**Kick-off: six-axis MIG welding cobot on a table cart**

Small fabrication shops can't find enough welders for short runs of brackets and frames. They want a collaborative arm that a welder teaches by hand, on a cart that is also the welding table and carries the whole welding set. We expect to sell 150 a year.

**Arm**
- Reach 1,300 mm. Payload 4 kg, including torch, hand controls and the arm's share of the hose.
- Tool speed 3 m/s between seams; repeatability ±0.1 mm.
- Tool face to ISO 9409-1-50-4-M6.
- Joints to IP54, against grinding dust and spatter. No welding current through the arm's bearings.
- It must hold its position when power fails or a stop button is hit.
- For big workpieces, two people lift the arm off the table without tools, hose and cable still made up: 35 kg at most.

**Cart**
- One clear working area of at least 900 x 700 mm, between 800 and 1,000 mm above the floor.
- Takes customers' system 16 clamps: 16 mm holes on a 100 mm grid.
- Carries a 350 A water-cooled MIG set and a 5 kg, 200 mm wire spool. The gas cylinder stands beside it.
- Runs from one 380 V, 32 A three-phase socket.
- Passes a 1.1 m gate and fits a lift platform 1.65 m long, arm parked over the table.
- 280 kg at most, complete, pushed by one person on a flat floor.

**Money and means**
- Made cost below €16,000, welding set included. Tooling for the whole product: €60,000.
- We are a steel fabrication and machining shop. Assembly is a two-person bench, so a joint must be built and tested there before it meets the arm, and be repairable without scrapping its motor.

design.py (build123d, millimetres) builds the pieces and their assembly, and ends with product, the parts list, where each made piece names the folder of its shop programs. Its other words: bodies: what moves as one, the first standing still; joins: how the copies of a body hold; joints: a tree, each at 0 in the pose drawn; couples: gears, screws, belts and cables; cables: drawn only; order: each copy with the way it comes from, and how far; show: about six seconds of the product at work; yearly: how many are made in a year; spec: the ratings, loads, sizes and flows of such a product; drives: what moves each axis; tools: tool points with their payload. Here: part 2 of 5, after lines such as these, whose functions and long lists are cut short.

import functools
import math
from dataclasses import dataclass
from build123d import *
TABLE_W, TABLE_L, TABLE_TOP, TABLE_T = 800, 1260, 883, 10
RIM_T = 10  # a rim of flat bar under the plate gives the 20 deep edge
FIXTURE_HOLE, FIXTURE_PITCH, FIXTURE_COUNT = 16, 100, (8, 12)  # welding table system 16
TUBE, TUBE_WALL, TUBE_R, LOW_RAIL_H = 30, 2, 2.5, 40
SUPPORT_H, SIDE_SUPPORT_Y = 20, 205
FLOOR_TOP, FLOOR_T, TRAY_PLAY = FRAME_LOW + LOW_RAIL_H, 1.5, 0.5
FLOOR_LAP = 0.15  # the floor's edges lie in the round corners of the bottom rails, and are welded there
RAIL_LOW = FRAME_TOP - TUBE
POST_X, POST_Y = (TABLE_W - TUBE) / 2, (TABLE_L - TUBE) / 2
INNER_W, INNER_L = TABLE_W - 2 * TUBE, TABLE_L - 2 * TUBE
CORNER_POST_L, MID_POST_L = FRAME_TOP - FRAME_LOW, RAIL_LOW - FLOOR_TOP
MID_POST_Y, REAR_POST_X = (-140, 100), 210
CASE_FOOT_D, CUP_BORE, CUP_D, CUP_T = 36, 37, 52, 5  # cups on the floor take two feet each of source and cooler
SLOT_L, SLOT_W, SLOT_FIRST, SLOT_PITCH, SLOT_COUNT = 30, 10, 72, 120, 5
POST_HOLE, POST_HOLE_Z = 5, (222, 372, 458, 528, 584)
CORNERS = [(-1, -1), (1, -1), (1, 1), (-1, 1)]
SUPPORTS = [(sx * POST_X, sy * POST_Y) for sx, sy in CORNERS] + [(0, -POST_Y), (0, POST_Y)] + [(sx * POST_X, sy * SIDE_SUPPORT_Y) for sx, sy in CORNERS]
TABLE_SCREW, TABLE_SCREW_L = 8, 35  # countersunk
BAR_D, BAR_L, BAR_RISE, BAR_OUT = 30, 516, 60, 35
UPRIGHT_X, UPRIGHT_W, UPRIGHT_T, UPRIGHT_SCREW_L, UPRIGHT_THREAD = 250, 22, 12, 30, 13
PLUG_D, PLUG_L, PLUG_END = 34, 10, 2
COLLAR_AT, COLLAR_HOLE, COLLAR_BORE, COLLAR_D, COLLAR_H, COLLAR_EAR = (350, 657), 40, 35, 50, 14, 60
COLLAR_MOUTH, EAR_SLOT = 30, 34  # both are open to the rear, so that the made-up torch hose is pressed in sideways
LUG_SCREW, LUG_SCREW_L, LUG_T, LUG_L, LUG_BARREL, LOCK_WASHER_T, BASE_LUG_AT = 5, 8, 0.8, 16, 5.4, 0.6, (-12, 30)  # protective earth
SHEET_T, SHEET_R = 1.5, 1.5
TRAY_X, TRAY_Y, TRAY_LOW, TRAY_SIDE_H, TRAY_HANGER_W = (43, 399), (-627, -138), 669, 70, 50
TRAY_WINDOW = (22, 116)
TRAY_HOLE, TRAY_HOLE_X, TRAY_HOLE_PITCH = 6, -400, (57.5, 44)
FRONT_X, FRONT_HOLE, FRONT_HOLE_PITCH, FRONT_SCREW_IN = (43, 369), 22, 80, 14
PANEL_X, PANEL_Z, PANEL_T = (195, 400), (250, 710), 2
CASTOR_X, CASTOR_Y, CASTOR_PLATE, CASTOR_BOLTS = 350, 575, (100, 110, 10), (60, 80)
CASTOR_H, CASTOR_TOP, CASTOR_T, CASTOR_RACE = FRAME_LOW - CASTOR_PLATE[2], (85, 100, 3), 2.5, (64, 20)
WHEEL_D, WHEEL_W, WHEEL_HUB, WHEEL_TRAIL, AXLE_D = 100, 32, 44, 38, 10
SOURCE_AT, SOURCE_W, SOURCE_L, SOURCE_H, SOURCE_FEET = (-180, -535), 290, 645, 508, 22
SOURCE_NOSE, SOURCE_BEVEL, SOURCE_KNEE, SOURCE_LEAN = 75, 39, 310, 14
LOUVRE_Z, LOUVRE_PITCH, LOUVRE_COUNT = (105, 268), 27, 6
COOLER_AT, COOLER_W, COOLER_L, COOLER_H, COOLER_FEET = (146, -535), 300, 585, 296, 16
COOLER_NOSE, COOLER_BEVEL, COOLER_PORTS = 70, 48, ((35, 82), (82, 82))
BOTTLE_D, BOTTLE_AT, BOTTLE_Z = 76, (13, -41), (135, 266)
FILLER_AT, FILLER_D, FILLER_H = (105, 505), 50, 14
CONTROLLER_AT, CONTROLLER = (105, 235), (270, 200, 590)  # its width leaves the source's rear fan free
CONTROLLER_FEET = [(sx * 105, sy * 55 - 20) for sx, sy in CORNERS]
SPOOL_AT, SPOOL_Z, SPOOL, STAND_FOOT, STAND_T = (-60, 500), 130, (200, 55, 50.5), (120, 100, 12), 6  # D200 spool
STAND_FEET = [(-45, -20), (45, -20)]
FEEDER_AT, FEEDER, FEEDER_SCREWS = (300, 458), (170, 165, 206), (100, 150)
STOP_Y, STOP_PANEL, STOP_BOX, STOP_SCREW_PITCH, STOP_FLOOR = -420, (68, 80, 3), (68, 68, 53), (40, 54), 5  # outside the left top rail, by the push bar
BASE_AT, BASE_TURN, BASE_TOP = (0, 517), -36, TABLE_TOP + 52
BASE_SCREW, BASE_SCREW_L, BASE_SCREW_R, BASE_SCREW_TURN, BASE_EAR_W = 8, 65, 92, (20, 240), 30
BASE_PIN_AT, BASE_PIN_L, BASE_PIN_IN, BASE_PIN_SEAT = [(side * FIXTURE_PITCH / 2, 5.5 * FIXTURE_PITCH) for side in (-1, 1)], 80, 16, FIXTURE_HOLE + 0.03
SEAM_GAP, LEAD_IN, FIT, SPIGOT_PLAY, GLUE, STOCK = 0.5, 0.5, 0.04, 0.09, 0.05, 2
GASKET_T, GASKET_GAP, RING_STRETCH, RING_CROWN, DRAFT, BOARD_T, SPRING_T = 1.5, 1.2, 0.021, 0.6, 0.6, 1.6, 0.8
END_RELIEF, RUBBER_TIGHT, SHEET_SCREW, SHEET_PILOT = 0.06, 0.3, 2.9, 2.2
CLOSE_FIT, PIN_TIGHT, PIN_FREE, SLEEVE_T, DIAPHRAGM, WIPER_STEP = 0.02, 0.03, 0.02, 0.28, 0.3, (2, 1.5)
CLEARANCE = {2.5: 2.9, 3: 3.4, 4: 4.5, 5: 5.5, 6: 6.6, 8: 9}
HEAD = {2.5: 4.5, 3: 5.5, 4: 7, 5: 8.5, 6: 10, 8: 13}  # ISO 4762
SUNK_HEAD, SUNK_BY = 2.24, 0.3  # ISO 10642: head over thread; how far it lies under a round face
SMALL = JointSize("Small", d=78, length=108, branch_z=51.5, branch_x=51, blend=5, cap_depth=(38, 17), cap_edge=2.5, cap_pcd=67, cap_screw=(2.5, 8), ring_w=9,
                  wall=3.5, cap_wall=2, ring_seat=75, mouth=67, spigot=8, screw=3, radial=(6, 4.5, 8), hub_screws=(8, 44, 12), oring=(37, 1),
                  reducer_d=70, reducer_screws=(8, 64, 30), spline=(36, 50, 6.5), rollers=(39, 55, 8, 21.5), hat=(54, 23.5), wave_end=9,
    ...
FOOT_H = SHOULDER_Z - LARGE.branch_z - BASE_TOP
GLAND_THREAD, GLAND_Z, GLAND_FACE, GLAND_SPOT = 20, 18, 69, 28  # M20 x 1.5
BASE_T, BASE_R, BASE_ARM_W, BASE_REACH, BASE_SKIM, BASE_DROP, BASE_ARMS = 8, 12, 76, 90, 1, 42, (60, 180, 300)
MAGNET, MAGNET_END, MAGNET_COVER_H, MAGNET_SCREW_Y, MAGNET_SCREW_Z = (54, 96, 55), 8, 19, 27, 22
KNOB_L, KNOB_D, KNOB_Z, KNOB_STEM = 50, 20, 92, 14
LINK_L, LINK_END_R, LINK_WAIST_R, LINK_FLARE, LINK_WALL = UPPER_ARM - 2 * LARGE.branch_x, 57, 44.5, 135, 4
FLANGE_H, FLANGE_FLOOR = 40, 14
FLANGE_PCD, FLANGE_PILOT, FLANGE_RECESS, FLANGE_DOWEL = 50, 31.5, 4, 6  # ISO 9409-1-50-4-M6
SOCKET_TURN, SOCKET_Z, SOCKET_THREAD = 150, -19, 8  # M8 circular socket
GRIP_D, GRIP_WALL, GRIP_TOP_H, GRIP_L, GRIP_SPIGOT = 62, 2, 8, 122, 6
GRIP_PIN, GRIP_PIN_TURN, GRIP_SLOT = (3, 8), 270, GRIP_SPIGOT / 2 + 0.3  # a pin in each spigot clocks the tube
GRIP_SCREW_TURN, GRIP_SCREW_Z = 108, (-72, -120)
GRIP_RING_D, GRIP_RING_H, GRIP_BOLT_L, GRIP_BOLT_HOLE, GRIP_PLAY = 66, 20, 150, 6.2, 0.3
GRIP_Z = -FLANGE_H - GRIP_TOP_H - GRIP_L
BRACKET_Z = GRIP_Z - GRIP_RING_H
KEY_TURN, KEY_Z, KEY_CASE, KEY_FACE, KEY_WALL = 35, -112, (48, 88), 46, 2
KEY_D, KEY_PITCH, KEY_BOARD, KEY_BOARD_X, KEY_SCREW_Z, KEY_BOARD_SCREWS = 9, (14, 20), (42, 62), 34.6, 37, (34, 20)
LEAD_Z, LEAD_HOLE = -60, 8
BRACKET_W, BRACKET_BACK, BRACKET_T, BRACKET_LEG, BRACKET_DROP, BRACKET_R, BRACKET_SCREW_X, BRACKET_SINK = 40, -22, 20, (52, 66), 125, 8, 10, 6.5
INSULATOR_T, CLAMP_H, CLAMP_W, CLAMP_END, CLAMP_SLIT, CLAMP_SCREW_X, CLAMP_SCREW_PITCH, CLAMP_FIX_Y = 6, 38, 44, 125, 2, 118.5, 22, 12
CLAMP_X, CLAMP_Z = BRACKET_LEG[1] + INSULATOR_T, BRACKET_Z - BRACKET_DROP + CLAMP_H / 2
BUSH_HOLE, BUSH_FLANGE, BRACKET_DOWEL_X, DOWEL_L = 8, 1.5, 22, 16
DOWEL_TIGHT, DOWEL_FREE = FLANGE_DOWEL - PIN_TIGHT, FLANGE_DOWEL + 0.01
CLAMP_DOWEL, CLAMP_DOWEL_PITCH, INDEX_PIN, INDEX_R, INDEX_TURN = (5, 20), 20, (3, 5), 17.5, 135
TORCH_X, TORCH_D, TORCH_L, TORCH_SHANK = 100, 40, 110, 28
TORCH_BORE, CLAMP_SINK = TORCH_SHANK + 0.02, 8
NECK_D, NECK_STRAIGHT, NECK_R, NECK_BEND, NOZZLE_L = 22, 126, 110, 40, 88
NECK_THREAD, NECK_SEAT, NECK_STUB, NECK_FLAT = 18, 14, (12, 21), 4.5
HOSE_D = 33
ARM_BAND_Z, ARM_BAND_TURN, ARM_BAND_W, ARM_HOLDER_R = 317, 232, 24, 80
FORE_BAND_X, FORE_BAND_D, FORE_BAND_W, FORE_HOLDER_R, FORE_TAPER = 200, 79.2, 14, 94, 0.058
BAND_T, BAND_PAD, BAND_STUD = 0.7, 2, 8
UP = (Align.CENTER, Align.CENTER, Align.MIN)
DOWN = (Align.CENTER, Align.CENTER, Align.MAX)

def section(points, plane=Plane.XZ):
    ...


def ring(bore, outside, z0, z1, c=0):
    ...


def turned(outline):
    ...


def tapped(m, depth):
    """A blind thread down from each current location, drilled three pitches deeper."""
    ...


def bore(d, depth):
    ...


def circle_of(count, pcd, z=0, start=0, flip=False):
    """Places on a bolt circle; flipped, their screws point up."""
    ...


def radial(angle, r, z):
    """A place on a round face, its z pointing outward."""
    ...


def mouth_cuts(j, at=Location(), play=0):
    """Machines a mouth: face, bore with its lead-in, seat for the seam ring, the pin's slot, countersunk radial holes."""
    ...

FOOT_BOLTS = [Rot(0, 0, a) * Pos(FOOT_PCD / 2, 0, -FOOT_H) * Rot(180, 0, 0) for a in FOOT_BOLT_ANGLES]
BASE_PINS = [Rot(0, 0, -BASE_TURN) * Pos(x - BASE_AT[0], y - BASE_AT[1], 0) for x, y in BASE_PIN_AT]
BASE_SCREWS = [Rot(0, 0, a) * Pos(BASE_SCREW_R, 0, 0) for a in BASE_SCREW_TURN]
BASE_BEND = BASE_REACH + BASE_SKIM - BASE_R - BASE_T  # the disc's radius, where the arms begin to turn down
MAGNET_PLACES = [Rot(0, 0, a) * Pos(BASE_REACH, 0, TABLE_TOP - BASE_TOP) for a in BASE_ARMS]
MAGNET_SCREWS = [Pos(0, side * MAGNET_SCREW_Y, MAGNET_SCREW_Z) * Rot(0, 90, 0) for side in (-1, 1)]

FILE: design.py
def make_base_plate():
    """A disc under the foot with three arms, which are bent down and then milled square for the magnets"""
    bent = BASE_REACH + BASE_SKIM
    with BuildPart() as plate:
        Cylinder(BASE_BEND, BASE_T, align=DOWN)
        with Locations(BASE_SCREWS):  # ears for the hand screws
            Cylinder(BASE_EAR_W / 2, BASE_T, align=DOWN)
            Box(BASE_SCREW_R, BASE_EAR_W, BASE_T, align=(Align.MAX, Align.CENTER, Align.MAX))
            bore(CLEARANCE[BASE_SCREW], BASE_T)
        arm = section([(0, 0), (BASE_BEND, 0), (bent, -BASE_R - BASE_T, 0, BASE_R + BASE_T), (bent, -BASE_DROP), (bent - BASE_T, -BASE_DROP),
                       (bent - BASE_T, -BASE_R - BASE_T), (BASE_BEND, -BASE_T, 0, -BASE_R), (0, -BASE_T)])
        for a in BASE_ARMS:
            extrude(Rot(0, 0, a) * arm, BASE_ARM_W / 2, both=True)
        with Locations(MAGNET_PLACES):
            Box(BASE_T, 2 * BASE_ARM_W, BASE_TOP - TABLE_TOP, align=(Align.MIN, Align.CENTER, Align.MIN), mode=Mode.SUBTRACT)
        with Locations(BASE_PINS):
            bore(FIXTURE_HOLE - PIN_TIGHT, BASE_T)
        with Locations([Pos(0, 0, FOOT_H) * p for p in FOOT_BOLTS]):
            Cylinder(CLEARANCE[8] / 2, BASE_T, align=UP, mode=Mode.SUBTRACT)
        with Locations([m * s for m in MAGNET_PLACES for s in MAGNET_SCREWS]):
            bore(6, BASE_T)
        with Locations(BASE_LUG_AT):
            bore(LUG_SCREW, BASE_T)
    return plate.part


def make_base_screw():
    """Hand screw, z = 0 under its collar; the knurled head stands above the cable gland, free for the fingers"""
    r = BASE_SCREW / 2
    return turned([(0, -BASE_SCREW_L), (r, -BASE_SCREW_L, 0.8), (r, 0), (2 * r, 0), (2 * r, 34), (15, 34, 1), (15, 48, 1), (0, 48)])


def make_magnet_body():
    deep, long, high = MAGNET
    with BuildPart() as body:
        Box(deep, long - 2 * MAGNET_END, high - MAGNET_COVER_H, align=(Align.MIN, Align.CENTER, Align.MIN))
        with Locations([Pos(deep, 0, 0) * s for s in MAGNET_SCREWS]):
            bore(CLEARANCE[6], deep)
            bore(HEAD[6] + 0.5, 10)
        with Locations((deep / 2, 0, 0)):
            Box(deep, 18, 4, mode=Mode.SUBTRACT)  # between the pole shoes
    return body.part


def make_magnet_cover():
    deep, long, high = MAGNET
    with BuildPart() as cover:
        with Locations((deep / 2, 0, high)):
            Box(deep, long - 2 * MAGNET_END, MAGNET_COVER_H, align=DOWN)
        chamfer(cover.edges().filter_by(Axis.Y).group_by(Axis.Z)[-1], 3)
    return cover.part


def make_magnet_end():
    deep, _, high = MAGNET
    with BuildPart() as end:
        Box(deep, MAGNET_END, high - 1, align=UP)
        fillet(end.edges().filter_by(Axis.Y).group_by(Axis.Z)[-1], 6)
        with Locations([Pos(x, side * MAGNET_END / 2, z) * Rot(-90 * side, 0, 0) for x in (-17, 17) for z in (12, 28) for side in (-1, 1)]):
            bore(8.5, 2.5)  # sunk screws
            with Locations((0, 0, -0.2)):
                Cylinder(3.5, 2.3, align=DOWN)
                bore(3, 1.6)
    return end.part


def make_magnet_knob():
    with BuildPart() as knob:
        with Locations((0, 0, KNOB_Z - MAGNET[2])):
            Cylinder(KNOB_D / 2, KNOB_L, rotation=(90, 0, 0))
        fillet(knob.edges().filter_by(GeomType.CIRCLE), 6)
        Cylinder(KNOB_STEM / 2, KNOB_Z - MAGNET[2], align=UP)
        revolve(section(ring(KNOB_STEM - 1, KNOB_D, 0, 6, 0.5)), Axis.Z)  # hub
    return knob.part


def make_gland():
    with BuildPart() as gland:
        Cylinder(GLAND_THREAD / 2, 8, align=DOWN)
        with BuildSketch():
            RegularPolygon(11, 6, major_radius=False)
        extrude(amount=12)
        revolve(section([(0, 12), (11, 12), (11, 19, 3), (0, 19)]), Axis.Z)
        Hole(6.5)
    return gland.part


# ================================================================ tool
FLANGE_BOLTS = circle_of(4, FLANGE_PCD, start=45, flip=True)
SOCKET_PLACE, BUTTON_PLACE = radial(SOCKET_TURN, SMALL.r, SOCKET_Z), radial(SOCKET_TURN - 180, SMALL.r, SOCKET_Z)
DOWEL_PLACE = Pos(FLANGE_PCD / 2, 0, -FLANGE_H) * Rot(180, 0, 0)


def flange_outline():
    j = SMALL
    return [(0, FLANGE_RECESS - FLANGE_H), (FLANGE_PILOT / 2, FLANGE_RECESS - FLANGE_H), (FLANGE_PILOT / 2, -FLANGE_H, LEAD_IN), (j.r, -FLANGE_H, 4), (j.r, -j.ring_w), (j.ring_seat / 2, -j.ring_w),
            (j.ring_seat / 2, 0), (j.mouth / 2, 0, LEAD_IN), (j.mouth / 2, FLANGE_FLOOR - FLANGE_H), (0, FLANGE_FLOOR - FLANGE_H)]


def make_tool_flange():
    with BuildPart() as flange:
        revolve(section(flange_outline()), Axis.Z)
        mouth_cuts(SMALL)
        with Locations([Pos(0, 0, -FLANGE_H) * p for p in FLANGE_BOLTS]):
            bore(6, FLANGE_FLOOR)
        with Locations(DOWEL_PLACE):
            bore(DOWEL_FREE, FLANGE_FLOOR)
        with Locations(SOCKET_PLACE, BUTTON_PLACE):
            bore(SOCKET_THREAD, 7)
    return flange.part


GRIP_PINS = [radial(GRIP_PIN_TURN, GRIP_D / 2 - SUNK_BY, z) for z in (GRIP_Z + GRIP_L - GRIP_SPIGOT / 2, GRIP_Z + GRIP_SPIGOT / 2)]  # their outer ends
GRIP_SCREWS = [radial(GRIP_SCREW_TURN, GRIP_D / 2, z) for z in GRIP_SCREW_Z]


def grip_top_outline():
    spigot, pilot, low = (GRIP_D - GRIP_PLAY) / 2 - GRIP_WALL, (FLANGE_PILOT - FIT) / 2, -FLANGE_H - GRIP_TOP_H
    return [(10, low - GRIP_SPIGOT), (spigot, low - GRIP_SPIGOT, LEAD_IN), (spigot, low), (GRIP_D / 2, low), (GRIP_D / 2, -FLANGE_H), (pilot, -FLANGE_H), (pilot, 3 - FLANGE_H, LEAD_IN), (10, 3 - FLANGE_H)]


def make_grip_top():
    with BuildPart() as top:
        revolve(section(grip_top_outline()), Axis.Z)
        with Locations([Pos(0, 0, -FLANGE_H - GRIP_TOP_H - GRIP_SPIGOT) * p for p in FLANGE_BOLTS]):
            bore(GRIP_BOLT_HOLE, GRIP_TOP_H + GRIP_SPIGOT)
        with Locations(DOWEL_PLACE * Rot(180, 0, 0)):
            bore(DOWEL_TIGHT, GRIP_TOP_H + GRIP_SPIGOT)
        with Locations(GRIP_PINS[0]):
            bore(GRIP_PIN[0] - PIN_TIGHT, GRIP_PIN[1] + 2)
    return top.part


KEY_PLACE = Rot(0, 0, KEY_TURN) * Pos(0, 0, KEY_Z) * Rot(0, 90, 0) * Rot(0, 0, 90)  # x across the keys, y up, z outward
KEY_CASE_SCREWS = [Pos(0, side * KEY_SCREW_Z, 0) for side in (-1, 1)]
LEAD_PLACE = radial(SOCKET_TURN, GRIP_D / 2, LEAD_Z)
KEY_WIRE_PLACE = radial(KEY_TURN - 25, GRIP_D / 2, KEY_Z + 24)
KEY_PORT = (KEY_PLACE.inverse() * KEY_WIRE_PLACE * Pos(0, 0, 5.5)).position  # the socket under the key board


def make_grip():
    with BuildPart() as grip:
        revolve(section(ring(GRIP_D - 2 * GRIP_WALL, GRIP_D, GRIP_Z, GRIP_Z + GRIP_L)), Axis.Z)
        with Locations([KEY_PLACE * p * Pos(0, 0, GRIP_D / 2) for p in KEY_CASE_SCREWS] + GRIP_SCREWS):
            bore(SHEET_PILOT, 4)
        with BuildSketch(*[Plane(radial(GRIP_PIN_TURN, GRIP_D / 2, z)) for z in (GRIP_Z, GRIP_Z + GRIP_L)]):
            SlotCenterToCenter(2 * GRIP_SLOT, GRIP_PIN[0] + PIN_FREE)
        extrude(amount=-2 * GRIP_WALL, mode=Mode.SUBTRACT)
        with Locations(LEAD_PLACE, KEY_WIRE_PLACE):
            bore(LEAD_HOLE, 4)
    return grip.part


def grip_ring_outline():
    spigot = (GRIP_D - GRIP_PLAY) / 2 - GRIP_WALL
    return [(0, BRACKET_Z), (GRIP_RING_D / 2, BRACKET_Z, 1), (GRIP_RING_D / 2, GRIP_Z, 1), (spigot, GRIP_Z), (spigot, GRIP_Z + GRIP_SPIGOT, LEAD_IN), (0, GRIP_Z + GRIP_SPIGOT)]


GRIP_BOLT_Z = -FLANGE_H + 10 - GRIP_BOLT_L  # under the heads of the four tie bolts
BRACKET_SCREWS = [Pos(side * BRACKET_SCREW_X, 0, BRACKET_Z) * Rot(180, 0, 0) for side in (-1, 1)]
BRACKET_DOWEL = Pos(BRACKET_DOWEL_X, 0, BRACKET_Z) * Rot(180, 0, 0)


def make_grip_ring():
    with BuildPart() as ring_:
        revolve(section(grip_ring_outline()), Axis.Z)
        with Locations([Pos(0, 0, BRACKET_Z) * p for p in FLANGE_BOLTS]):
            bore(GRIP_BOLT_HOLE, GRIP_RING_H + GRIP_SPIGOT)
            bore(HEAD[6] + 0.5, GRIP_BOLT_Z - BRACKET_Z)
        with Locations(BRACKET_SCREWS):
            tapped(6, 14)
        with Locations(BRACKET_DOWEL):
            bore(DOWEL_TIGHT, GRIP_RING_H + GRIP_SPIGOT)
        with Locations(GRIP_PINS[1]):
            bore(GRIP_PIN[0] - PIN_TIGHT, GRIP_PIN[1] + 2)
    return ring_.part


KEYS = [Pos(i * KEY_PITCH[0], k * KEY_PITCH[1], 0) for k in (1, 0, -1) for i in (-1, 0, 1)]
KEY_BOARD_HOLES = [Pos(sx * KEY_BOARD_SCREWS[0] / 2, sy * KEY_BOARD_SCREWS[1] / 2, 0) for sx, sy in CORNERS]


def make_key_case():
    """Saddles the grip; z runs outward from the grip's axis."""
    with BuildPart() as case:
        with BuildSketch(Plane.XY.offset(KEY_FACE)):
            RectangleRounded(*KEY_CASE, 8)
        extrude(amount=-30)
        chamfer(case.edges().group_by(Axis.Z)[-1], 1.5)
        with Locations((0, 0, KEY_FACE - KEY_WALL)):
            Box(KEY_BOARD[0] + 1, KEY_BOARD[1] + 1, 30, align=DOWN, mode=Mode.SUBTRACT)
            with Locations(KEY_BOARD_HOLES):
                Cylinder(3.2, KEY_FACE - KEY_WALL - KEY_BOARD_X - BOARD_T, align=DOWN)
                Box(9, 2, KEY_FACE - KEY_WALL - KEY_BOARD_X - BOARD_T, align=DOWN)
                bore(1.7, 10)
        Cylinder(GRIP_D / 2, 2 * KEY_CASE[1], rotation=(90, 0, 0), mode=Mode.SUBTRACT)
        with Locations((0, 0, KEY_FACE)):
            with Locations(KEYS):
                bore(KEY_D + 0.6, KEY_WALL)
            with Locations(KEY_CASE_SCREWS):
                bore(CLEARANCE[3], 20)
                bore(HEAD[3] + 0.7, 3)
    return case.part


def make_key_board():
    """Reads the nine keys and sends them over the CAN bus, on 12 V"""
    with BuildPart() as board:
        with BuildSketch():
            RectangleRounded(*KEY_BOARD, 2)
            with Locations(KEY_BOARD_HOLES):
                Circle(1.2, mode=Mode.SUBTRACT)
        extrude(amount=BOARD_T)
    return board.part


def make_key():
    with BuildPart() as key:
        Box(6, 6, 3.5, align=UP)
        Cylinder(1.75, 7, align=UP)
        revolve(section([(0, 7), (KEY_D / 2, 7), (KEY_D / 2, 11.5, 0.6), (0, 11.5)]), Axis.Z)
    return key.part


def bracket_outline():
    """The torch bracket from the side; z = 0 under the grip ring."""
    (back, front), r = BRACKET_LEG, BRACKET_R
    return [(BRACKET_BACK, 0), (BRACKET_BACK, -BRACKET_T), (back - r, -BRACKET_T), (back, -BRACKET_T - r, 0, r), (back, r - BRACKET_DROP), (back + r, -BRACKET_DROP, 0, -r), (front, -BRACKET_DROP), (front, 0)]


CLAMP_FIXINGS = [Pos(0, side * CLAMP_FIX_Y, CLAMP_Z - BRACKET_Z) * Rot(0, -90, 0) for side in (-1, 1)]
CLAMP_DOWELS = [Pos(0, 0, CLAMP_Z - BRACKET_Z + side * CLAMP_DOWEL_PITCH / 2) * Rot(0, -90, 0) for side in (-1, 1)]
CLAMP_DOWEL_IN, INDEX_PLACE = (CLAMP_DOWEL[1] - INSULATOR_T) / 2, Rot(0, 0, INDEX_TURN) * Pos(INDEX_R, 0, 0)
CLAMP_SCREWS = [Pos(CLAMP_SCREW_X - TORCH_X, CLAMP_W / 2, side * CLAMP_SCREW_PITCH / 2) * Rot(-90, 0, 0) for side in (-1, 1)]


def make_bracket():
    with BuildPart() as bracket:
        extrude(section(bracket_outline()), BRACKET_W / 2, both=True)
        with Locations([Pos(0, 0, -BRACKET_Z - BRACKET_T) * p for p in BRACKET_SCREWS]):
            bore(CLEARANCE[6], BRACKET_T)
            bore(HEAD[6] + 1, BRACKET_SINK)
        with Locations([Pos(BRACKET_LEG[0], 0, 0) * p for p in CLAMP_FIXINGS]):
            bore(BUSH_HOLE, 20)
        with Locations([Pos(BRACKET_LEG[0], 0, 0) * p for p in CLAMP_DOWELS]):
            bore(CLAMP_DOWEL[0] + PIN_FREE, 20)
        with Locations((BRACKET_DOWEL_X, 0, 0)):
            bore(DOWEL_FREE, BRACKET_T)
    return bracket.part


def make_insulator():
    """Keeps the torch clamp off the bracket; x runs down the leg from the clamp's screws."""
    with BuildPart() as plate:
        with BuildSketch():
            with Locations((CLAMP_H / 2, 0)):
                RectangleRounded(BRACKET_DROP - BRACKET_T, BRACKET_W, 2, align=(Align.MAX, Align.CENTER))
            with Locations((0, -CLAMP_FIX_Y), (0, CLAMP_FIX_Y)):
                Circle(BUSH_HOLE / 2 + 0.2, mode=Mode.SUBTRACT)
            with GridLocations(CLAMP_DOWEL_PITCH, 0, 2, 1):
                Circle(CLAMP_DOWEL[0] / 2 + 0.5, mode=Mode.SUBTRACT)
        extrude(amount=INSULATOR_T)
    return plate.part


def make_insulating_bush():
    """Keeps a fixing screw off the bracket, so that no welding current finds the arm's bearings"""
    shank, length = BUSH_HOLE / 2 - 0.05, BRACKET_LEG[1] - BRACKET_LEG[0] + INSULATOR_T - 2
    return turned([(3.1, -length), (shank, -length, 0.3), (shank, 0), (6, 0), (6, BUSH_FLANGE), (3.1, BUSH_FLANGE)])


def clamp_outline():
    return [((CLAMP_END if sx > 0 else CLAMP_X) - TORCH_X, sy * CLAMP_W / 2, 1) for sx, sy in CORNERS]


def make_torch_clamp():
    """A slit block about the torch's axis, drawn shut by two screws. Two dowels set it on the bracket, and a reamed hole takes the torch's index pin."""
    with BuildPart() as clamp:
        extrude(section(clamp_outline(), Plane.XY), CLAMP_H / 2, both=True)
        Hole(TORCH_BORE / 2)
        Box(CLAMP_END - TORCH_X, CLAMP_SLIT, CLAMP_H, align=(Align.MIN, Align.CENTER, Align.CENTER), mode=Mode.SUBTRACT)
        with Locations(CLAMP_SCREWS):
            bore(4, CLAMP_W)
            bore(CLEARANCE[4], CLAMP_W / 2)
            bore(HEAD[4] + 0.5, CLAMP_SINK)
        with Locations([Pos(CLAMP_X - TORCH_X, 0, BRACKET_Z - CLAMP_Z) * p for p in CLAMP_FIXINGS]):
            tapped(6, 12)
        with Locations([Pos(CLAMP_X - TORCH_X, 0, BRACKET_Z - CLAMP_Z) * p for p in CLAMP_DOWELS]):
            bore(CLAMP_DOWEL[0] - PIN_TIGHT, CLAMP_DOWEL_IN + 1.5)
        with Locations(Pos(0, 0, CLAMP_H / 2) * INDEX_PLACE):
            bore(INDEX_PIN[0] + PIN_FREE, INDEX_PIN[1] + 1.5)
    return clamp.part


def neck_stub(z, play=0):
    """The neck's end, whose flat clocks it in the torch body."""
    with BuildSketch(Plane.XY.offset(z)) as stub:
        Circle(NECK_STUB[0] / 2 + play)
        with Locations((NECK_FLAT + play, 0)):
            Rectangle(NECK_STUB[0], NECK_STUB[0], align=(Align.MIN, Align.CENTER), mode=Mode.SUBTRACT)
    return stub.sketch


def make_torch_body():
    """z = 0 on the clamp; the hose enters at the top."""
    r, hose, seat = TORCH_D / 2, HOSE_D / 2 + 0.5, NECK_SEAT - CLAMP_H
    grooves = [p for z in (12, 22, 32) for p in ((r + 0.8, z - 1.5), (r - 0.4, z), (r + 0.8, z + 1.5))]
    with BuildPart() as body:
        revolve(section([(4, seat), (NECK_THREAD / 2, seat), (NECK_THREAD / 2, -CLAMP_H), (TORCH_SHANK / 2, -CLAMP_H, LEAD_IN), (TORCH_SHANK / 2, 0), (r + 0.8, 0), *grooves, (r, 40), (r, TORCH_L - 25),
                         (r + 3, TORCH_L - 23), (r + 3, TORCH_L, 3), (hose, TORCH_L), (hose, TORCH_L - 20), (4, TORCH_L - 20)]), Axis.Z)
        extrude(neck_stub(seat, PIN_FREE), NECK_STUB[1] - NECK_SEAT + 1, mode=Mode.SUBTRACT)
        add(INDEX_PLACE * Pos(0, 0, -INDEX_PIN[1]) * make_dowel(INDEX_PIN[0], INDEX_PIN[1] + 1))
    return body.part


NECK_END = Pos(-NECK_R, 0, -NECK_STRAIGHT) * Rot(0, NECK_BEND, 0) * Pos(NECK_R, 0, 0)  # where the bend ends


def make_torch_neck():
    """z = 0 under the clamp."""
    with BuildPart() as neck:
        stub, collar = NECK_STUB[0] / 2, NECK_THREAD / 2 - 1
        revolve(section([(0, NECK_SEAT), (collar, NECK_SEAT), (collar, NECK_SEAT - 2), (stub, NECK_SEAT - 2), (stub, -13), (NECK_D / 2, -13), (NECK_D / 2, -NECK_STRAIGHT), (0, -NECK_STRAIGHT)]), Axis.Z)
        extrude(neck_stub(NECK_SEAT), NECK_STUB[1] - NECK_SEAT)
        Hole(2)
        with BuildSketch(Plane.XY.offset(-NECK_STRAIGHT)):
            Circle(NECK_D / 2)
            Circle(2, mode=Mode.SUBTRACT)
        revolve(axis=Axis((-NECK_R, 0, -NECK_STRAIGHT), (0, 1, 0)), revolution_arc=NECK_BEND)
        add(NECK_END * turned([(2, 0), (NECK_D / 2, 0), (NECK_D / 2, -3), (17, -3, 3), (17, -23, 3), (2, -23)]))
    return neck.part


def make_neck_nut():
    """Captive on the neck: draws its collar up into the torch body without turning it."""
    inside, thread = NECK_STUB[0] / 2 + 0.1, NECK_THREAD / 2
    return turned([(inside, NECK_SEAT - 2), (thread, NECK_SEAT - 2), (thread, -0.5), (17, -0.5), (17, -4), (14.5, -4), (14.5, -12, 1.5), (inside, -12)])


def make_nozzle():
    """Gas nozzle with its 15.5 bore, round the contact tip."""
    return turned([(0.6, -23), (13, -23), (13, -40), (12.2, -41), (13, -42), (13, -50), (12.2, -51), (13, -52), (12.5, -60), (9.5, -NOZZLE_L), (7.75, -NOZZLE_L), (9.5, -58), (4, -58), (4, 8 - NOZZLE_L), (2.5, 2 - NOZZLE_L), (0.6, 2 - NOZZLE_L)])


def make_socket():
    with BuildPart() as socket:
        Cylinder(SOCKET_THREAD / 2, 7, align=DOWN)
        with BuildSketch():
            RegularPolygon(5.5, 6, major_radius=False)
        extrude(amount=3)
        Cylinder(4.5, 12, align=UP)  # the lead's plug
        Hole(2.3)
    return socket.part


def make_button():
    return turned([(0, -7), (SOCKET_THREAD / 2, -7), (SOCKET_THREAD / 2, 0), (6, 0), (6, 2, 0.6), (3.5, 2), (3.5, 3.5, 0.5), (0, 3.5)])


def make_grommet():
    r = LEAD_HOLE / 2
    return turned([(2.3, -GRIP_WALL - 2), (r + 1, -GRIP_WALL - 2), (r + 1, -GRIP_WALL - 0.5), (r + 0.1, -GRIP_WALL - 0.5), (r + 0.1, 0), (r + 1.5, 0), (r + 1.5, 2, 0.8), (2.3, 2)])


def make_hose_band(d, width, lock, taper=0):
    """A stainless band round a link (axis z), with its screw lock, and at +x an M6 stud on a pad."""
    with BuildPart() as band:
        inside = [(d / 2 + side * taper * width / 4, -side * width / 2) for side in (1, -1)]
        revolve(section(inside + [(r + BAND_T, z) for r, z in inside[::-1]]), Axis.Z)
        with Locations(radial(lock, d / 2 + BAND_T / 2, 0)):
            Box(10, 16, 7, align=UP)
            with Locations((0, 0, 4)):
                Cylinder(2.5, 32, rotation=(90, 0, 0))
        with Locations(radial(0, d / 2 + BAND_T / 2, 0)):
            Cylinder(5, BAND_PAD - BAND_T / 2, align=UP)
            Cylinder(3, BAND_PAD + BAND_STUD - BAND_T / 2, align=UP)
    return band.part


def holder_post(length, width):
    """The post of a hose holder, from its eye back to the band's stud."""
    with Locations(radial(180, length, 0)):
        Box(width, 14, length - HOSE_D / 2 - 3, align=DOWN)
        bore(6, BAND_STUD + 1)


ARM_POST, FORE_POST = ARM_HOLDER_R - LINK_WAIST_R - BAND_PAD, FORE_HOLDER_R - FORE_BAND_D / 2 - BAND_PAD


def make_arm_holder():
    with BuildPart() as holder:
        with BuildSketch():
            RectangleRounded(HOSE_D + 14, HOSE_D + 14, 7)
            with Locations((HOSE_D / 2 + 11, 0)):
                Rectangle(12, 22)  # latch
            Circle(HOSE_D / 2 + 1, mode=Mode.SUBTRACT)
        extrude(amount=17, both=True)
        holder_post(ARM_POST, ARM_BAND_W)
    return holder.part


def make_forearm_holder():
    with BuildPart() as holder:
        revolve(section(ring(HOSE_D + 2, HOSE_D + 12, -11, 11, 1.5)), Axis.Z)
        with Locations((HOSE_D / 2 + 5, 0, 0)):
            Box(4, 16, 18)  # latch
        holder_post(FORE_POST, FORE_BAND_W)
    return holder.part


# ================================================================ cart
def box_tube(length, high=TUBE):
    """Steel tube along z from 0, TUBE in x and high in y."""
    with BuildPart() as tube:
        with BuildSketch():
            RectangleRounded(TUBE, high, TUBE_R)
            RectangleRounded(TUBE - 2 * TUBE_WALL, high - 2 * TUBE_WALL, TUBE_R - TUBE_WALL, mode=Mode.SUBTRACT)
        extrude(amount=length)
    return tube.part


SLOT_Z = [SLOT_FIRST + k * SLOT_PITCH for k in range(SLOT_COUNT)]


def make_slotted_post():
    """Slots for hose ties through both cross walls, and a row of holes in the outer wall."""
    with BuildPart() as post:
        add(box_tube(MID_POST_L))
        with BuildSketch(Plane.XZ):
            with Locations([(0, z) for z in SLOT_Z]):
                SlotOverall(SLOT_L, SLOT_W, rotation=90)
        extrude(amount=TUBE, both=True, mode=Mode.SUBTRACT)
        with Locations([radial(0, TUBE / 2, z) for z in POST_HOLE_Z]):
            bore(POST_HOLE, TUBE_WALL)
    return post.part


def make_support():
    with BuildPart() as support:
        Box(TUBE, TUBE, SUPPORT_H, align=UP)
        Hole(TABLE_SCREW / 2)
    return support.part


UPRIGHTS = [(side * UPRIGHT_X, -POST_Y) for side in (-1, 1)]


def make_table():
    with BuildPart() as table:
        with BuildSketch():
            RectangleRounded(TABLE_W, TABLE_L, 3)
            with Locations((COLLAR_AT[0], COLLAR_AT[1] - COLLAR_EAR / 2)):
                SlotCenterToCenter(COLLAR_EAR, COLLAR_EAR, rotation=90)
            with GridLocations(FIXTURE_PITCH, FIXTURE_PITCH, *FIXTURE_COUNT):
                Circle(FIXTURE_HOLE / 2, mode=Mode.SUBTRACT)
            with Locations(BASE_PIN_AT):
                Circle(BASE_PIN_SEAT / 2, mode=Mode.SUBTRACT)
            with Locations([(p.X, p.Y) for p in [(BASE * s).position for s in BASE_SCREWS]]):
                Circle(BASE_SCREW / 2, mode=Mode.SUBTRACT)
            with Locations(COLLAR_AT):
                Circle(COLLAR_HOLE / 2, mode=Mode.SUBTRACT)
                Rectangle(EAR_SLOT, COLLAR_EAR, align=(Align.CENTER, Align.MIN), mode=Mode.SUBTRACT)
            with Locations(UPRIGHTS):
                Circle(CLEARANCE[8] / 2, mode=Mode.SUBTRACT)
        extrude(amount=-TABLE_T)
        with Locations(SUPPORTS):
            CounterSinkHole(CLEARANCE[TABLE_SCREW] / 2, SUNK_HEAD * TABLE_SCREW / 2 + SUNK_BY, counter_sink_angle=90)
    return table.part


END_RIM_HOLES, SIDE_RIM_HOLES = (-POST_X, -UPRIGHT_X, 0, UPRIGHT_X, POST_X), (-SIDE_SUPPORT_Y, SIDE_SUPPORT_Y)


def make_rim(length, holes, earthed=False):
    with BuildPart() as rim:
        Box(length, TUBE, RIM_T, align=UP)
        with Locations([(x, 0) for x in holes]):
            Hole(CLEARANCE[TABLE_SCREW] / 2)
        if earthed:
            Hole(LUG_SCREW / 2)
    return rim.part


FLOOR_HOLES = [(at[0] + x, at[1] + y) for at, feet in ((CONTROLLER_AT, CONTROLLER_FEET), (SPOOL_AT, STAND_FEET)) for x, y in feet]


def make_floor():
    with BuildPart() as floor:
        with BuildSketch():
            RectangleRounded(INNER_W + 2 * FLOOR_LAP, INNER_L + 2 * FLOOR_LAP, 2)
            with Locations(FLOOR_HOLES):
                Circle(CLEARANCE[6] / 2, mode=Mode.SUBTRACT)
        extrude(amount=FLOOR_T)
    return floor.part


SOURCE_FEET_AT = [(sx * (SOURCE_W / 2 - 30), SOURCE_L / 2 + 25 + sy * (SOURCE_L / 2 - 65)) for sx, sy in CORNERS]
COOLER_FEET_AT = [(sx * (COOLER_W / 2 - 30), COOLER_L / 2 + 35 + sy * (COOLER_L / 2 - 65)) for sx, sy in CORNERS]

CUPS = [(at[0] + x, at[1] + y) for at, feet in ((SOURCE_AT, SOURCE_FEET_AT[1::2]), (COOLER_AT, COOLER_FEET_AT[::2])) for x, y in feet]


def make_foot_cup():
    """Keeps source or cooler from sliding when the cart stops"""
    with BuildPart() as cup:
        Cylinder(CUP_D / 2, CUP_T, align=UP)
        Hole(CUP_BORE / 2)
    return cup.part


CASTOR_HOLES = [(sx * CASTOR_BOLTS[0] / 2, sy * CASTOR_BOLTS[1] / 2) for sx, sy in CORNERS]


def make_castor_plate():
    with BuildPart() as plate:
        with BuildSketch():
            RectangleRounded(*CASTOR_PLATE[:2], 4)
            with Locations(CASTOR_HOLES):
                Circle(4, mode=Mode.SUBTRACT)
        extrude(amount=CASTOR_PLATE[2])
    return plate.part


FEEDER_HOLES = [(FEEDER_AT[0] + sx * FEEDER_SCREWS[0] / 2, FEEDER_AT[1] + sz * FEEDER_SCREWS[1] / 2) for sx, sz in CORNERS]


def make_rear_panel():
    """Flat: x across the cart, y up."""
    with BuildPart() as panel:
        with BuildSketch():
            with Locations((sum(PANEL_X) / 2, sum(PANEL_Z) / 2)):
                RectangleRounded(PANEL_X[1] - PANEL_X[0], PANEL_Z[1] - PANEL_Z[0], 2)
            with Locations(FEEDER_HOLES):
                Circle(CLEARANCE[6] / 2, mode=Mode.SUBTRACT)
        extrude(amount=PANEL_T)
    return panel.part


STOP_SCREWS = [Pos(sx * STOP_SCREW_PITCH[0] / 2, sy * STOP_SCREW_PITCH[1] / 2, 0) for sx, sy in CORNERS]


def make_stop_panel():
    """Flat: x up, y along the cart. Its threads lie above and below the rail"""
    with BuildPart() as panel:
        with BuildSketch():
            RectangleRounded(*STOP_PANEL[:2], 5)
            with Locations(STOP_SCREWS):
                Circle(2, mode=Mode.SUBTRACT)
        extrude(amount=STOP_PANEL[2])
    return panel.part


TRAY_H, BEND_OUT = RAIL_LOW - TRAY_LOW, SHEET_R + SHEET_T
TRAY_SIDE_Y = (-INNER_L / 2 + TRAY_PLAY, MID_POST_Y[0] - TUBE / 2 - TRAY_PLAY)  # between the two posts
FRONT_MID = sum(FRONT_X) / 2
FRONT_HOLES = [(FRONT_MID + 6 + k * FRONT_HOLE_PITCH, TRAY_H / 2) for k in (-1, 0, 1)]
FRONT_SCREWS = [(FRONT_MID + sx * (FRONT_MID - FRONT_X[0] - FRONT_SCREW_IN), TRAY_H / 2 + sz * (TRAY_H / 2 - FRONT_SCREW_IN)) for sx, sz in CORNERS]


def tray_wall(which):
    """A wall of the tray as seen from outside or in: along the cart's x or y, and up from the tray's underside."""
    y0, y1 = TRAY_SIDE_Y
    with BuildSketch() as wall:
        if which == "right":
            Polygon((y0, BEND_OUT), (y1, BEND_OUT), (y1, TRAY_SIDE_H), (y0 + TRAY_HANGER_W, TRAY_SIDE_H), (y0 + TRAY_HANGER_W, TRAY_H), (y0, TRAY_H), align=None)
            with Locations((y0 + TRAY_HANGER_W / 2 - 5, TRAY_H / 2 + 4)):
                RectangleRounded(*TRAY_WINDOW, 2, mode=Mode.SUBTRACT)
            with Locations((TRAY_HOLE_X, TRAY_SIDE_H / 2 + 1)):
                with GridLocations(*TRAY_HOLE_PITCH, 5, 2):
                    Circle(TRAY_HOLE / 2, mode=Mode.SUBTRACT)
        else:
            a, b = tray_span(which)
            Polygon((a, BEND_OUT), (b, BEND_OUT), (b, TRAY_H), (a, TRAY_H), align=None)
            if which == "front":
                with Locations(FRONT_HOLES):
                    Circle(FRONT_HOLE / 2, mode=Mode.SUBTRACT)
    return wall.sketch


def tray_span(which):
    return {"right": TRAY_SIDE_Y, "left": (TRAY_Y[0] + 5, TRAY_Y[1] - 5)}.get(which, (TRAY_X[0] + 5, FRONT_X[1]))


def tray_floor():
    """The flat bottom, up to where the bends begin, notched for the two posts."""
    (x0, x1), (y0, y1), (s0, s1) = TRAY_X, TRAY_Y, TRAY_SIDE_Y
    return [(x0 + BEND_OUT, y0 + BEND_OUT), (FRONT_X[1], y0 + BEND_OUT), (FRONT_X[1], s0), (x1 - BEND_OUT, s0), (x1 - BEND_OUT, s1), (FRONT_X[1], s1), (FRONT_X[1], y1 - BEND_OUT), (x0 + BEND_OUT, y1 - BEND_OUT)]


TRAY_WALLS = {"front": (Plane.XZ.offset(-TRAY_Y[0]), -1), "rear": (Plane.XZ.offset(-TRAY_Y[1]), 1), "left": (Plane.YZ.offset(TRAY_X[0]), 1), "right": (Plane.YZ.offset(TRAY_X[1]), -1)}


def make_tray():
    with BuildPart() as tray:
        extrude(section(tray_floor(), Plane.XY), SHEET_T, dir=(0, 0, 1))
        for which, (plane, inward) in TRAY_WALLS.items():
            extrude(plane * tray_wall(which), SHEET_T, dir=plane.z_dir * inward)
            a, b = tray_span(which)
            across = Plane(plane.from_local_coords((a, 0, 0)), x_dir=plane.z_dir * inward, z_dir=(plane.z_dir * inward).cross(Vector(0, 0, 1)))
            extrude(section([(0, BEND_OUT), (BEND_OUT, 0, 0, -BEND_OUT), (BEND_OUT, SHEET_T), (SHEET_T, BEND_OUT, 0, SHEET_R)], across), b - a, dir=plane.x_dir)
        with Locations([Pos(x, TRAY_Y[0], z) * Rot(90, 0, 0) for x, z in FRONT_SCREWS]):
            bore(SHEET_PILOT, SHEET_T)
    return tray.part


def make_tray_front():
    with BuildPart() as front:
        with BuildSketch():
            with Locations((FRONT_MID, TRAY_H / 2 - 1)):
                RectangleRounded(FRONT_X[1] - FRONT_X[0], TRAY_H - 2, 2)
            with Locations(FRONT_HOLES):
                Circle(FRONT_HOLE / 2, mode=Mode.SUBTRACT)
            with Locations(FRONT_SCREWS):
                Circle(CLEARANCE[3] / 2, mode=Mode.SUBTRACT)
        extrude(amount=SHEET_T)
    return front.part


def make_upright():
    """Flat: x toward the cart's rear, y up; the push bar lies in the notch."""
    knee = BAR_RISE - BAR_OUT
    with BuildPart() as upright:
        with BuildSketch():
            with BuildLine():
                FilletPolyline((0, 0), (0, knee), (-BAR_OUT, BAR_RISE), radius=UPRIGHT_W)
            trace(line_width=UPRIGHT_W)
            with Locations((-BAR_OUT, BAR_RISE)):
                Circle(BAR_D / 2, mode=Mode.SUBTRACT)
        extrude(amount=UPRIGHT_T / 2, both=True)
        with Locations(Rot(90, 0, 0)):
            tapped(8, UPRIGHT_THREAD)
    return upright.part


def make_push_bar():
    return turned(ring(BAR_D - 2 * TUBE_WALL, BAR_D, -BAR_L / 2, BAR_L / 2))


def make_bar_cap():
    """z = 0 at the bar's end."""
    ribs = BAR_D / 2 - TUBE_WALL + 0.05
    return turned([(ribs, -PLUG_L, 1), (ribs, 0), (PLUG_D / 2, 0), (PLUG_D / 2, PLUG_L, 1), (PLUG_D / 2 - 3, PLUG_L), (PLUG_D / 2 - 3, PLUG_L - PLUG_END), (0, PLUG_L - PLUG_END), (0, -PLUG_L)])


def make_bar_cap_face():
    return turned([(0, PLUG_L - PLUG_END), (PLUG_D / 2 - 3, PLUG_L - PLUG_END), (PLUG_D / 2 - 3, PLUG_L + 0.5, 0.4), (0, PLUG_L + 0.5)])


def collar_outline():
    """Guides the torch hose through the table; z = 0 on the table."""
    shank = COLLAR_HOLE / 2 - 0.15
    return [(COLLAR_BORE / 2, -TABLE_T, 0.8), (shank, -TABLE_T, LEAD_IN), (shank, 0), (COLLAR_D / 2, 0), (COLLAR_D / 2, 3), (COLLAR_D / 2 - 3, 5), (COLLAR_D / 2 - 4, COLLAR_H), (COLLAR_BORE / 2, COLLAR_H, 1.5)]


def make_collar():
    with BuildPart() as collar:
        revolve(section(collar_outline()), Axis.Z)
        Box(COLLAR_MOUTH, COLLAR_D, 4 * COLLAR_H, align=(Align.CENTER, Align.MIN, Align.CENTER), mode=Mode.SUBTRACT)
    return collar.part


AXLE_Z, CROWN_Z = WHEEL_D / 2 - CASTOR_H, -CASTOR_TOP[2] - CASTOR_RACE[1]
PEDAL_AT = (WHEEL_TRAIL + 22, CROWN_Z - 12)
FORK_RIVETS = [PEDAL_AT, (WHEEL_TRAIL + 2, CROWN_Z - 12), (WHEEL_TRAIL - 26, CROWN_Z - 12), (WHEEL_TRAIL - 22, CROWN_Z - 24)]


def make_castor_top():
    with BuildPart() as top:
        with BuildSketch():
            RectangleRounded(*CASTOR_TOP[:2], 8)
            with Locations(CASTOR_HOLES):
                Circle(CLEARANCE[8] / 2, mode=Mode.SUBTRACT)
        extrude(amount=-CASTOR_TOP[2])
        r, mid = CASTOR_RACE[0] / 2, CROWN_Z + CASTOR_RACE[1] / 2
        revolve(section([(0, -1), (r - 8, -1), (r, mid + 3), (r, mid + 0.1), (6, mid + 0.1), (6, CROWN_Z - CASTOR_T - 0.1), (10, CROWN_Z - CASTOR_T - 0.1), (8, CROWN_Z - 6), (0, CROWN_Z - 6)]), Axis.Z)  # race and king pin
    return top.part


def make_castor_fork():
    """The wheel trails at +x."""
    r, wide = CASTOR_RACE[0] / 2, WHEEL_HUB + 2 * CASTOR_T
    with BuildPart() as fork:
        with BuildSketch(Plane.XZ):
            with Locations((WHEEL_TRAIL, AXLE_Z)):
                Circle(1.4 * AXLE_D)
            with Locations((0, CROWN_Z - 4)):
                Rectangle(2 * r, 8)
            with Locations(PEDAL_AT):
                Circle(8)
            make_hull()
        extrude(amount=wide / 2, both=True)
        with Locations((0, 0, CROWN_Z - CASTOR_T)):
            Box(4 * WHEEL_D, WHEEL_HUB, CASTOR_H, align=DOWN, mode=Mode.SUBTRACT)
        revolve(section([(0, CROWN_Z), (r - 4, CROWN_Z), (r, CROWN_Z + 6), (r, CROWN_Z + CASTOR_RACE[1] / 2), (0, CROWN_Z + CASTOR_RACE[1] / 2)]), Axis.Z)
        Hole(6.1)
        with Locations(Pos(WHEEL_TRAIL, 0, AXLE_Z) * Rot(90, 0, 0)):
            Cylinder(AXLE_D / 2, wide)
    return fork.part


def make_axle_nut():
    with BuildPart() as nut:
        with BuildSketch():
            RegularPolygon(8, 6, major_radius=False)
        extrude(amount=6)
        Cylinder(AXLE_D / 2, 8, align=UP)
    return nut.part


def make_rivet_head():
    return turned([(0, 0), (4, 0), (0, 2.2, 0, -4.8)])


def make_wheel():
    r, w, hub = WHEEL_D / 2, WHEEL_W / 2, WHEEL_HUB / 2 - 0.1
    side = [(AXLE_D / 2 + 0.05, hub), (12, hub), (12, w - 6), (r - 17, w - 6), (r - 15, w - 1), (r - 12, w - 1), (r - 12, w), (r - 6, w)]
    return turned([*side, (r, w - 6, 0, 6), (r, 6 - w), (r - 6, -w, 0, 6), *[(a, -b) for a, b in side[-2::-1]]])


def make_pedal():
    x, z = PEDAL_AT
    with BuildPart() as pedal:
        extrude(section([(x - 6, z - 4), (x + 26, z - 10), (x + 36, z - 34), (x + 39, z - 33), (x + 30, z + 6), (x + 46, z + 14), (x + 45, z + 17), (x + 22, z + 8), (x - 6, z + 4)]), WHEEL_HUB / 2, both=True)
    return pedal.part


# ================================================================ equipment that is bought; y = 0 at its front, z = 0 on the cart's floor
def nose(width, bevel, depth, z0, z1, grow=0):
    """The front moulding of a case, with its two bevelled corners."""
    w = width / 2 + grow
    with BuildPart() as part:
        extrude(section([(-w, depth), (-w, -grow, bevel), (w, -grow, bevel), (w, depth)], Plane.XY.offset(z0)), z1 - z0, dir=(0, 0, 1))
    return part.part


SOURCE_SLOPE = Pos(0, 0, SOURCE_KNEE) * Rot(-SOURCE_LEAN, 0, 0)  # the leaning upper front
SOURCE_FACE_W = SOURCE_W - 2 * SOURCE_BEVEL


@functools.cache
def source_front():
    with BuildPart() as front:
        add(nose(SOURCE_W, SOURCE_BEVEL, SOURCE_NOSE + 40, SOURCE_FEET, SOURCE_H - 10))
        add(SOURCE_SLOPE * nose(SOURCE_W, SOURCE_BEVEL, 400, -400, 400), mode=Mode.INTERSECT)
        extrude(section([(SOURCE_NOSE - 20, 0), (200, 0), (200, SOURCE_H), (SOURCE_NOSE + 30, SOURCE_H), (SOURCE_NOSE - 20, SOURCE_KNEE)], Plane.YZ), SOURCE_W, both=True, mode=Mode.SUBTRACT)
    return front.part


@functools.cache
def make_source_fascia():
    """Black: the socket bay, the louvres, the grip under the panel, and the visor."""
    half = SOURCE_FACE_W / 2
    with BuildPart() as fascia:
        with Locations((0, -2, SOURCE_FEET + 12)):
            Box(SOURCE_FACE_W, 30, SOURCE_KNEE - SOURCE_FEET - 12, align=(Align.CENTER, Align.MIN, Align.MIN))
        with Locations(SOURCE_SLOPE * Pos(0, -2, 0)):
            Box(SOURCE_FACE_W, 30, 190, align=(Align.CENTER, Align.MIN, Align.MIN))
        for k in range(LOUVRE_COUNT):
            add(nose(SOURCE_W, SOURCE_BEVEL, SOURCE_NOSE - 22, LOUVRE_Z[0] + k * LOUVRE_PITCH, LOUVRE_Z[0] + (k + 1) * LOUVRE_PITCH - 4, 2))
            z = LOUVRE_Z[0] + k * LOUVRE_PITCH
            extrude(section([(0, z + 4), (-12, z), (-12, z + 5), (0, z + 20)], Plane.YZ), half - 6, both=True)
        add(nose(SOURCE_W, SOURCE_BEVEL, SOURCE_NOSE - 22, *LOUVRE_Z, 0.5))
        extrude(section([(0, LOUVRE_Z[1] + 2), (-10, LOUVRE_Z[1] + 4), (-18, SOURCE_KNEE - 4, 4), (0, SOURCE_KNEE + 4)], Plane.YZ), half, both=True)
        with BuildSketch(Plane.XZ.offset(2)):  # the grip is scooped out above and notched below
            with Locations((0, SOURCE_KNEE + 4)):
                Ellipse(half - 6, 22)
            with Locations((0, LOUVRE_Z[1] + 6)):
                Trapezoid(90, 10, 45)
        extrude(amount=20, mode=Mode.SUBTRACT)
        with Locations([Pos(x, -2, z) * Rot(90, 0, 0) for x, z in ((-45, 84), (-20, 62), (20, 84))]):
            Cylinder(3, 2, align=UP)  # screws in the socket bay
        extrude(section([(40, SOURCE_H - 34), (22, SOURCE_H - 36), (38, SOURCE_H, 6), (SOURCE_NOSE + 55, SOURCE_H), (SOURCE_NOSE + 55, SOURCE_H - 10), (60, SOURCE_H - 10)], Plane.YZ), half, both=True)
    return fascia.part


def make_source_cheek(side, z0, z1):
    """Red corner mouldings, above and below the louvres."""
    with BuildPart() as cheek:
        add(source_front())
        with Locations((side * (SOURCE_FACE_W + SOURCE_W) / 2, 0, z0)):
            Box(SOURCE_W, 400, z1 - z0, align=UP, mode=Mode.INTERSECT)
    return cheek.part


def make_source_case():
    with BuildPart() as case:
        with Locations((0, 45, SOURCE_FEET)):
            Box(SOURCE_W - 4, SOURCE_L - 45, SOURCE_H - SOURCE_FEET - 30, align=(Align.CENTER, Align.MIN, Align.MIN))
        with Locations((0, 28, SOURCE_FEET)):
            Box(SOURCE_FACE_W, 20, SOURCE_H - SOURCE_FEET - 30, align=(Align.CENTER, Align.MIN, Align.MIN))
        with Locations(SOURCE_SLOPE * Pos(0, 28, 0)):
            Box(SOURCE_FACE_W, 200, 300, align=(Align.CENTER, Align.MAX, Align.MIN), mode=Mode.SUBTRACT)
        for side in (-1, 1):
            extrude(section([(0, 0), (SOURCE_NOSE - 20, 0), (SOURCE_NOSE - 20, SOURCE_KNEE), (SOURCE_NOSE + 30, SOURCE_H), (0, SOURCE_H)], Plane.YZ.offset(side * SOURCE_FACE_W / 2)), SOURCE_W, dir=(side, 0, 0), mode=Mode.SUBTRACT)
        add(make_source_fascia(), mode=Mode.SUBTRACT)
        with Locations(SOURCE_FEET_AT):
            Cylinder(CASE_FOOT_D / 2, SOURCE_FEET, align=UP)
        with Locations([(SOURCE_W / 2 - 2, 190 + 12 * k, 365) for k in range(22)]):
            Box(4, 6, 110, mode=Mode.SUBTRACT)  # vents
    return case.part


def make_source_lid():
    with BuildPart() as lid:
        with Locations((0, SOURCE_NOSE + 30, SOURCE_H - 30)):
            Box(SOURCE_W - 4, SOURCE_L - SOURCE_NOSE - 30, 28, align=(Align.CENTER, Align.MIN, Align.MIN))
        chamfer(lid.edges().filter_by(Axis.Y).group_by(Axis.Z)[-1], 20)
        add(make_source_fascia(), mode=Mode.SUBTRACT)
    return lid.part


def make_source_panel():
    """Flat: x across, y up the slope."""
    with BuildPart() as panel:
        Box(SOURCE_FACE_W - 24, 142, 2, align=UP)
        with Locations((20, 42, 2)):
            with GridLocations(46, 0, 2, 1):
                Box(40, 26, 3, mode=Mode.SUBTRACT)  # displays
        with Locations((-50, 42, 2)):
            Box(22, 20, 3, mode=Mode.SUBTRACT)
        with Locations((0, -12, 2)):
            with GridLocations(25, 0, 7, 1):
                Box(17, 15, 4)  # keys
        with Locations([(x, y, 2) for x, y in ((-76, 42), (-76, 16), (-50, 16), (76, 14))] + [(x, -58, 2) for x in (-50, 0, 46, 72)]):
            Box(14, 13, 4)
        with Locations((14, -37, 2)):
            Box(136, 20, 2, mode=Mode.SUBTRACT)  # the window of the lamps
    return panel.part


def make_source_knob():
    return turned([(0, 0), (12, 0), (10, 16, 1.5), (0, 16)])


def make_weld_socket():
    return turned([(0, 0), (22, 0), (22, 8, 2), (15, 8), (13, 26), (8, 26), (8, 6), (0, 6)])


def make_socket_cap():
    """Swung open on its tab, which starts at z = 0."""
    with BuildPart() as cap:
        Box(3, 10, 16, align=UP)
        with Locations(Pos(0, 0, 34) * Rot(0, 90, 0)):
            Cylinder(20, 8)
            with Locations((0, 0, 4)):
                bore(26, 5)
    return cap.part


def make_round_socket():
    """For a control lead, with its plug screwed on"""
    return turned([(0, 0), (14, 0), (14, 4), (12, 4), (12, 24, 2), (0, 24)])


def make_lifting_eye():
    with BuildPart() as eye:
        Cylinder(11, 6, align=UP)
        with Locations(Pos(0, 0, 24) * Rot(0, 90, 0)):
            Torus(16, 4)
    return eye.part


COOLER_FACE_W = COOLER_W - 2 * COOLER_BEVEL


@functools.cache
def make_cooler_fascia():
    with BuildPart() as fascia:
        with Locations((0, -6, COOLER_FEET + 8)):
            Box(COOLER_FACE_W, COOLER_NOSE, COOLER_H - COOLER_FEET - 4, align=(Align.CENTER, Align.MIN, Align.MIN))
        chamfer(fascia.edges().group_by(Axis.Y)[0], 4)
        with Locations((0, -6, COOLER_H / 2 + 8)):
            Box(COOLER_FACE_W - 14, 12, COOLER_H - 70, mode=Mode.SUBTRACT)
        extrude(section([(-75, COOLER_H + 5), (-60, COOLER_H - 12), (60, COOLER_H - 12), (75, COOLER_H + 5)], Plane.XZ.offset(10)), -COOLER_NOSE - 10, dir=(0, -1, 0), mode=Mode.SUBTRACT)  # hand grip
    return fascia.part


def make_cooler_shell():
    """Red: the front moulding and the lid."""
    with BuildPart() as shell:
        add(nose(COOLER_W, COOLER_BEVEL, COOLER_NOSE, COOLER_FEET, COOLER_H))
        with Locations((0, COOLER_NOSE, COOLER_H)):
            Box(COOLER_W, COOLER_L - COOLER_NOSE, 20, align=(Align.CENTER, Align.MIN, Align.MAX))
        chamfer(shell.edges().filter_by(Axis.Y).group_by(Axis.Z)[-1], 8)
        with Locations((0, -6, COOLER_FEET + 8)):
            Box(COOLER_FACE_W, COOLER_NOSE, COOLER_H, align=(Align.CENTER, Align.MIN, Align.MIN), mode=Mode.SUBTRACT)
        with Locations((0, COOLER_NOSE, COOLER_H)):
            Box(COOLER_W, 2, 6, mode=Mode.SUBTRACT)  # seam
    return shell.part


def make_filler_cap():
    with BuildPart() as cap:
        revolve(section([(0, 0), (FILLER_D / 2 - 4, 0), (FILLER_D / 2 - 4, 4), (FILLER_D / 2, 4), (FILLER_D / 2, FILLER_H, 1.5), (0, FILLER_H)]), Axis.Z)
        with Locations(circle_of(12, FILLER_D + 2, FILLER_H)):
            bore(6, FILLER_H - 4)
    return cap.part


def make_cooler_case():
    with BuildPart() as case:
        with Locations((0, COOLER_NOSE, COOLER_FEET)):
            Box(COOLER_W - 2, COOLER_L - COOLER_NOSE, COOLER_H - COOLER_FEET - 20, align=(Align.CENTER, Align.MIN, Align.MIN))
        with Locations([(COOLER_W / 2 - 1, 405, 52 + 10 * k) for k in range(21)]):
            Box(6, 200, 5, mode=Mode.SUBTRACT)  # radiator vents
        with Locations(COOLER_FEET_AT):
            Cylinder(CASE_FOOT_D / 2, COOLER_FEET, align=UP)
    return case.part


def make_bottle():
    """The filler bottle on the cooler's front, with its cap and outlet."""
    r, (low, high) = BOTTLE_D / 2, BOTTLE_Z
    with BuildPart() as bottle:
        revolve(section([(0, low - 28), (12, low - 28, 1), (12, low - 14), (10.5, low - 14), (10.5, low), (14, low), (r, low + 24, 0, -26), (r, high, 2), (r - 7, high), (r - 7, high + 2),
                         (r - 4, high + 2), (r - 4, high + 22, 3), (0, high + 22)]), Axis.Z)
        with BuildSketch(Plane.XZ):
            with Locations((4, (low + high) / 2 + 4)):
                RectangleRounded(BOTTLE_D + 4, high - low - 10, 12)
        extrude(amount=BOTTLE_AT[1])
    return bottle.part


def make_coupling():
    return turned([(0, 0), (12, 0), (12, 8), (10, 8), (10, 30, 2), (7, 30), (7, 10), (0, 10)])


def from_below(points):
    return [Pos(x, y) * Rot(180, 0, 0) for x, y in points]


def make_spool_stand():
    """Foot, upright, braked spindle along y, and the eye that takes the wire's conduit"""
    d, width, hole = SPOOL
    with BuildPart() as stand:
        Box(*STAND_FOOT, align=UP)
        with Locations((10, width / 2 + 1, 0)):
            Box(80, STAND_T, SPOOL_Z + d / 2 + 18, align=(Align.CENTER, Align.MIN, Align.MIN))
        with Locations(Pos(0, 0, SPOOL_Z) * Rot(90, 0, 0)):
            Cylinder(hole / 2 - 0.25, width + 2)
            with Locations((0, 0, width / 2 + 0.2)):
                Cylinder(hole / 2 + 8, 12, align=UP)  # nut
        with Locations((42, width / 2 + 1, SPOOL_Z + d / 2 + 10)):
            Box(16, width / 2 + 9, 16, align=(Align.CENTER, Align.MAX, Align.CENTER))
        with Locations(WIRE_EYE):
            bore(6, 16)
        with Locations(from_below(STAND_FEET)):
            bore(6, STAND_FOOT[2])
    return stand.part


WIRE_EYE = Pos(50, 0, SPOOL_Z + SPOOL[0] / 2 + 10) * Rot(0, 90, 0)


def make_spool():
    d, width, hole = SPOOL
    side = [(hole / 2, width / 2), (d / 2, width / 2), (d / 2, width / 2 - 4), (d / 2 - 8, width / 2 - 4)]
    return turned(side + [(r, -z) for r, z in side[::-1]])
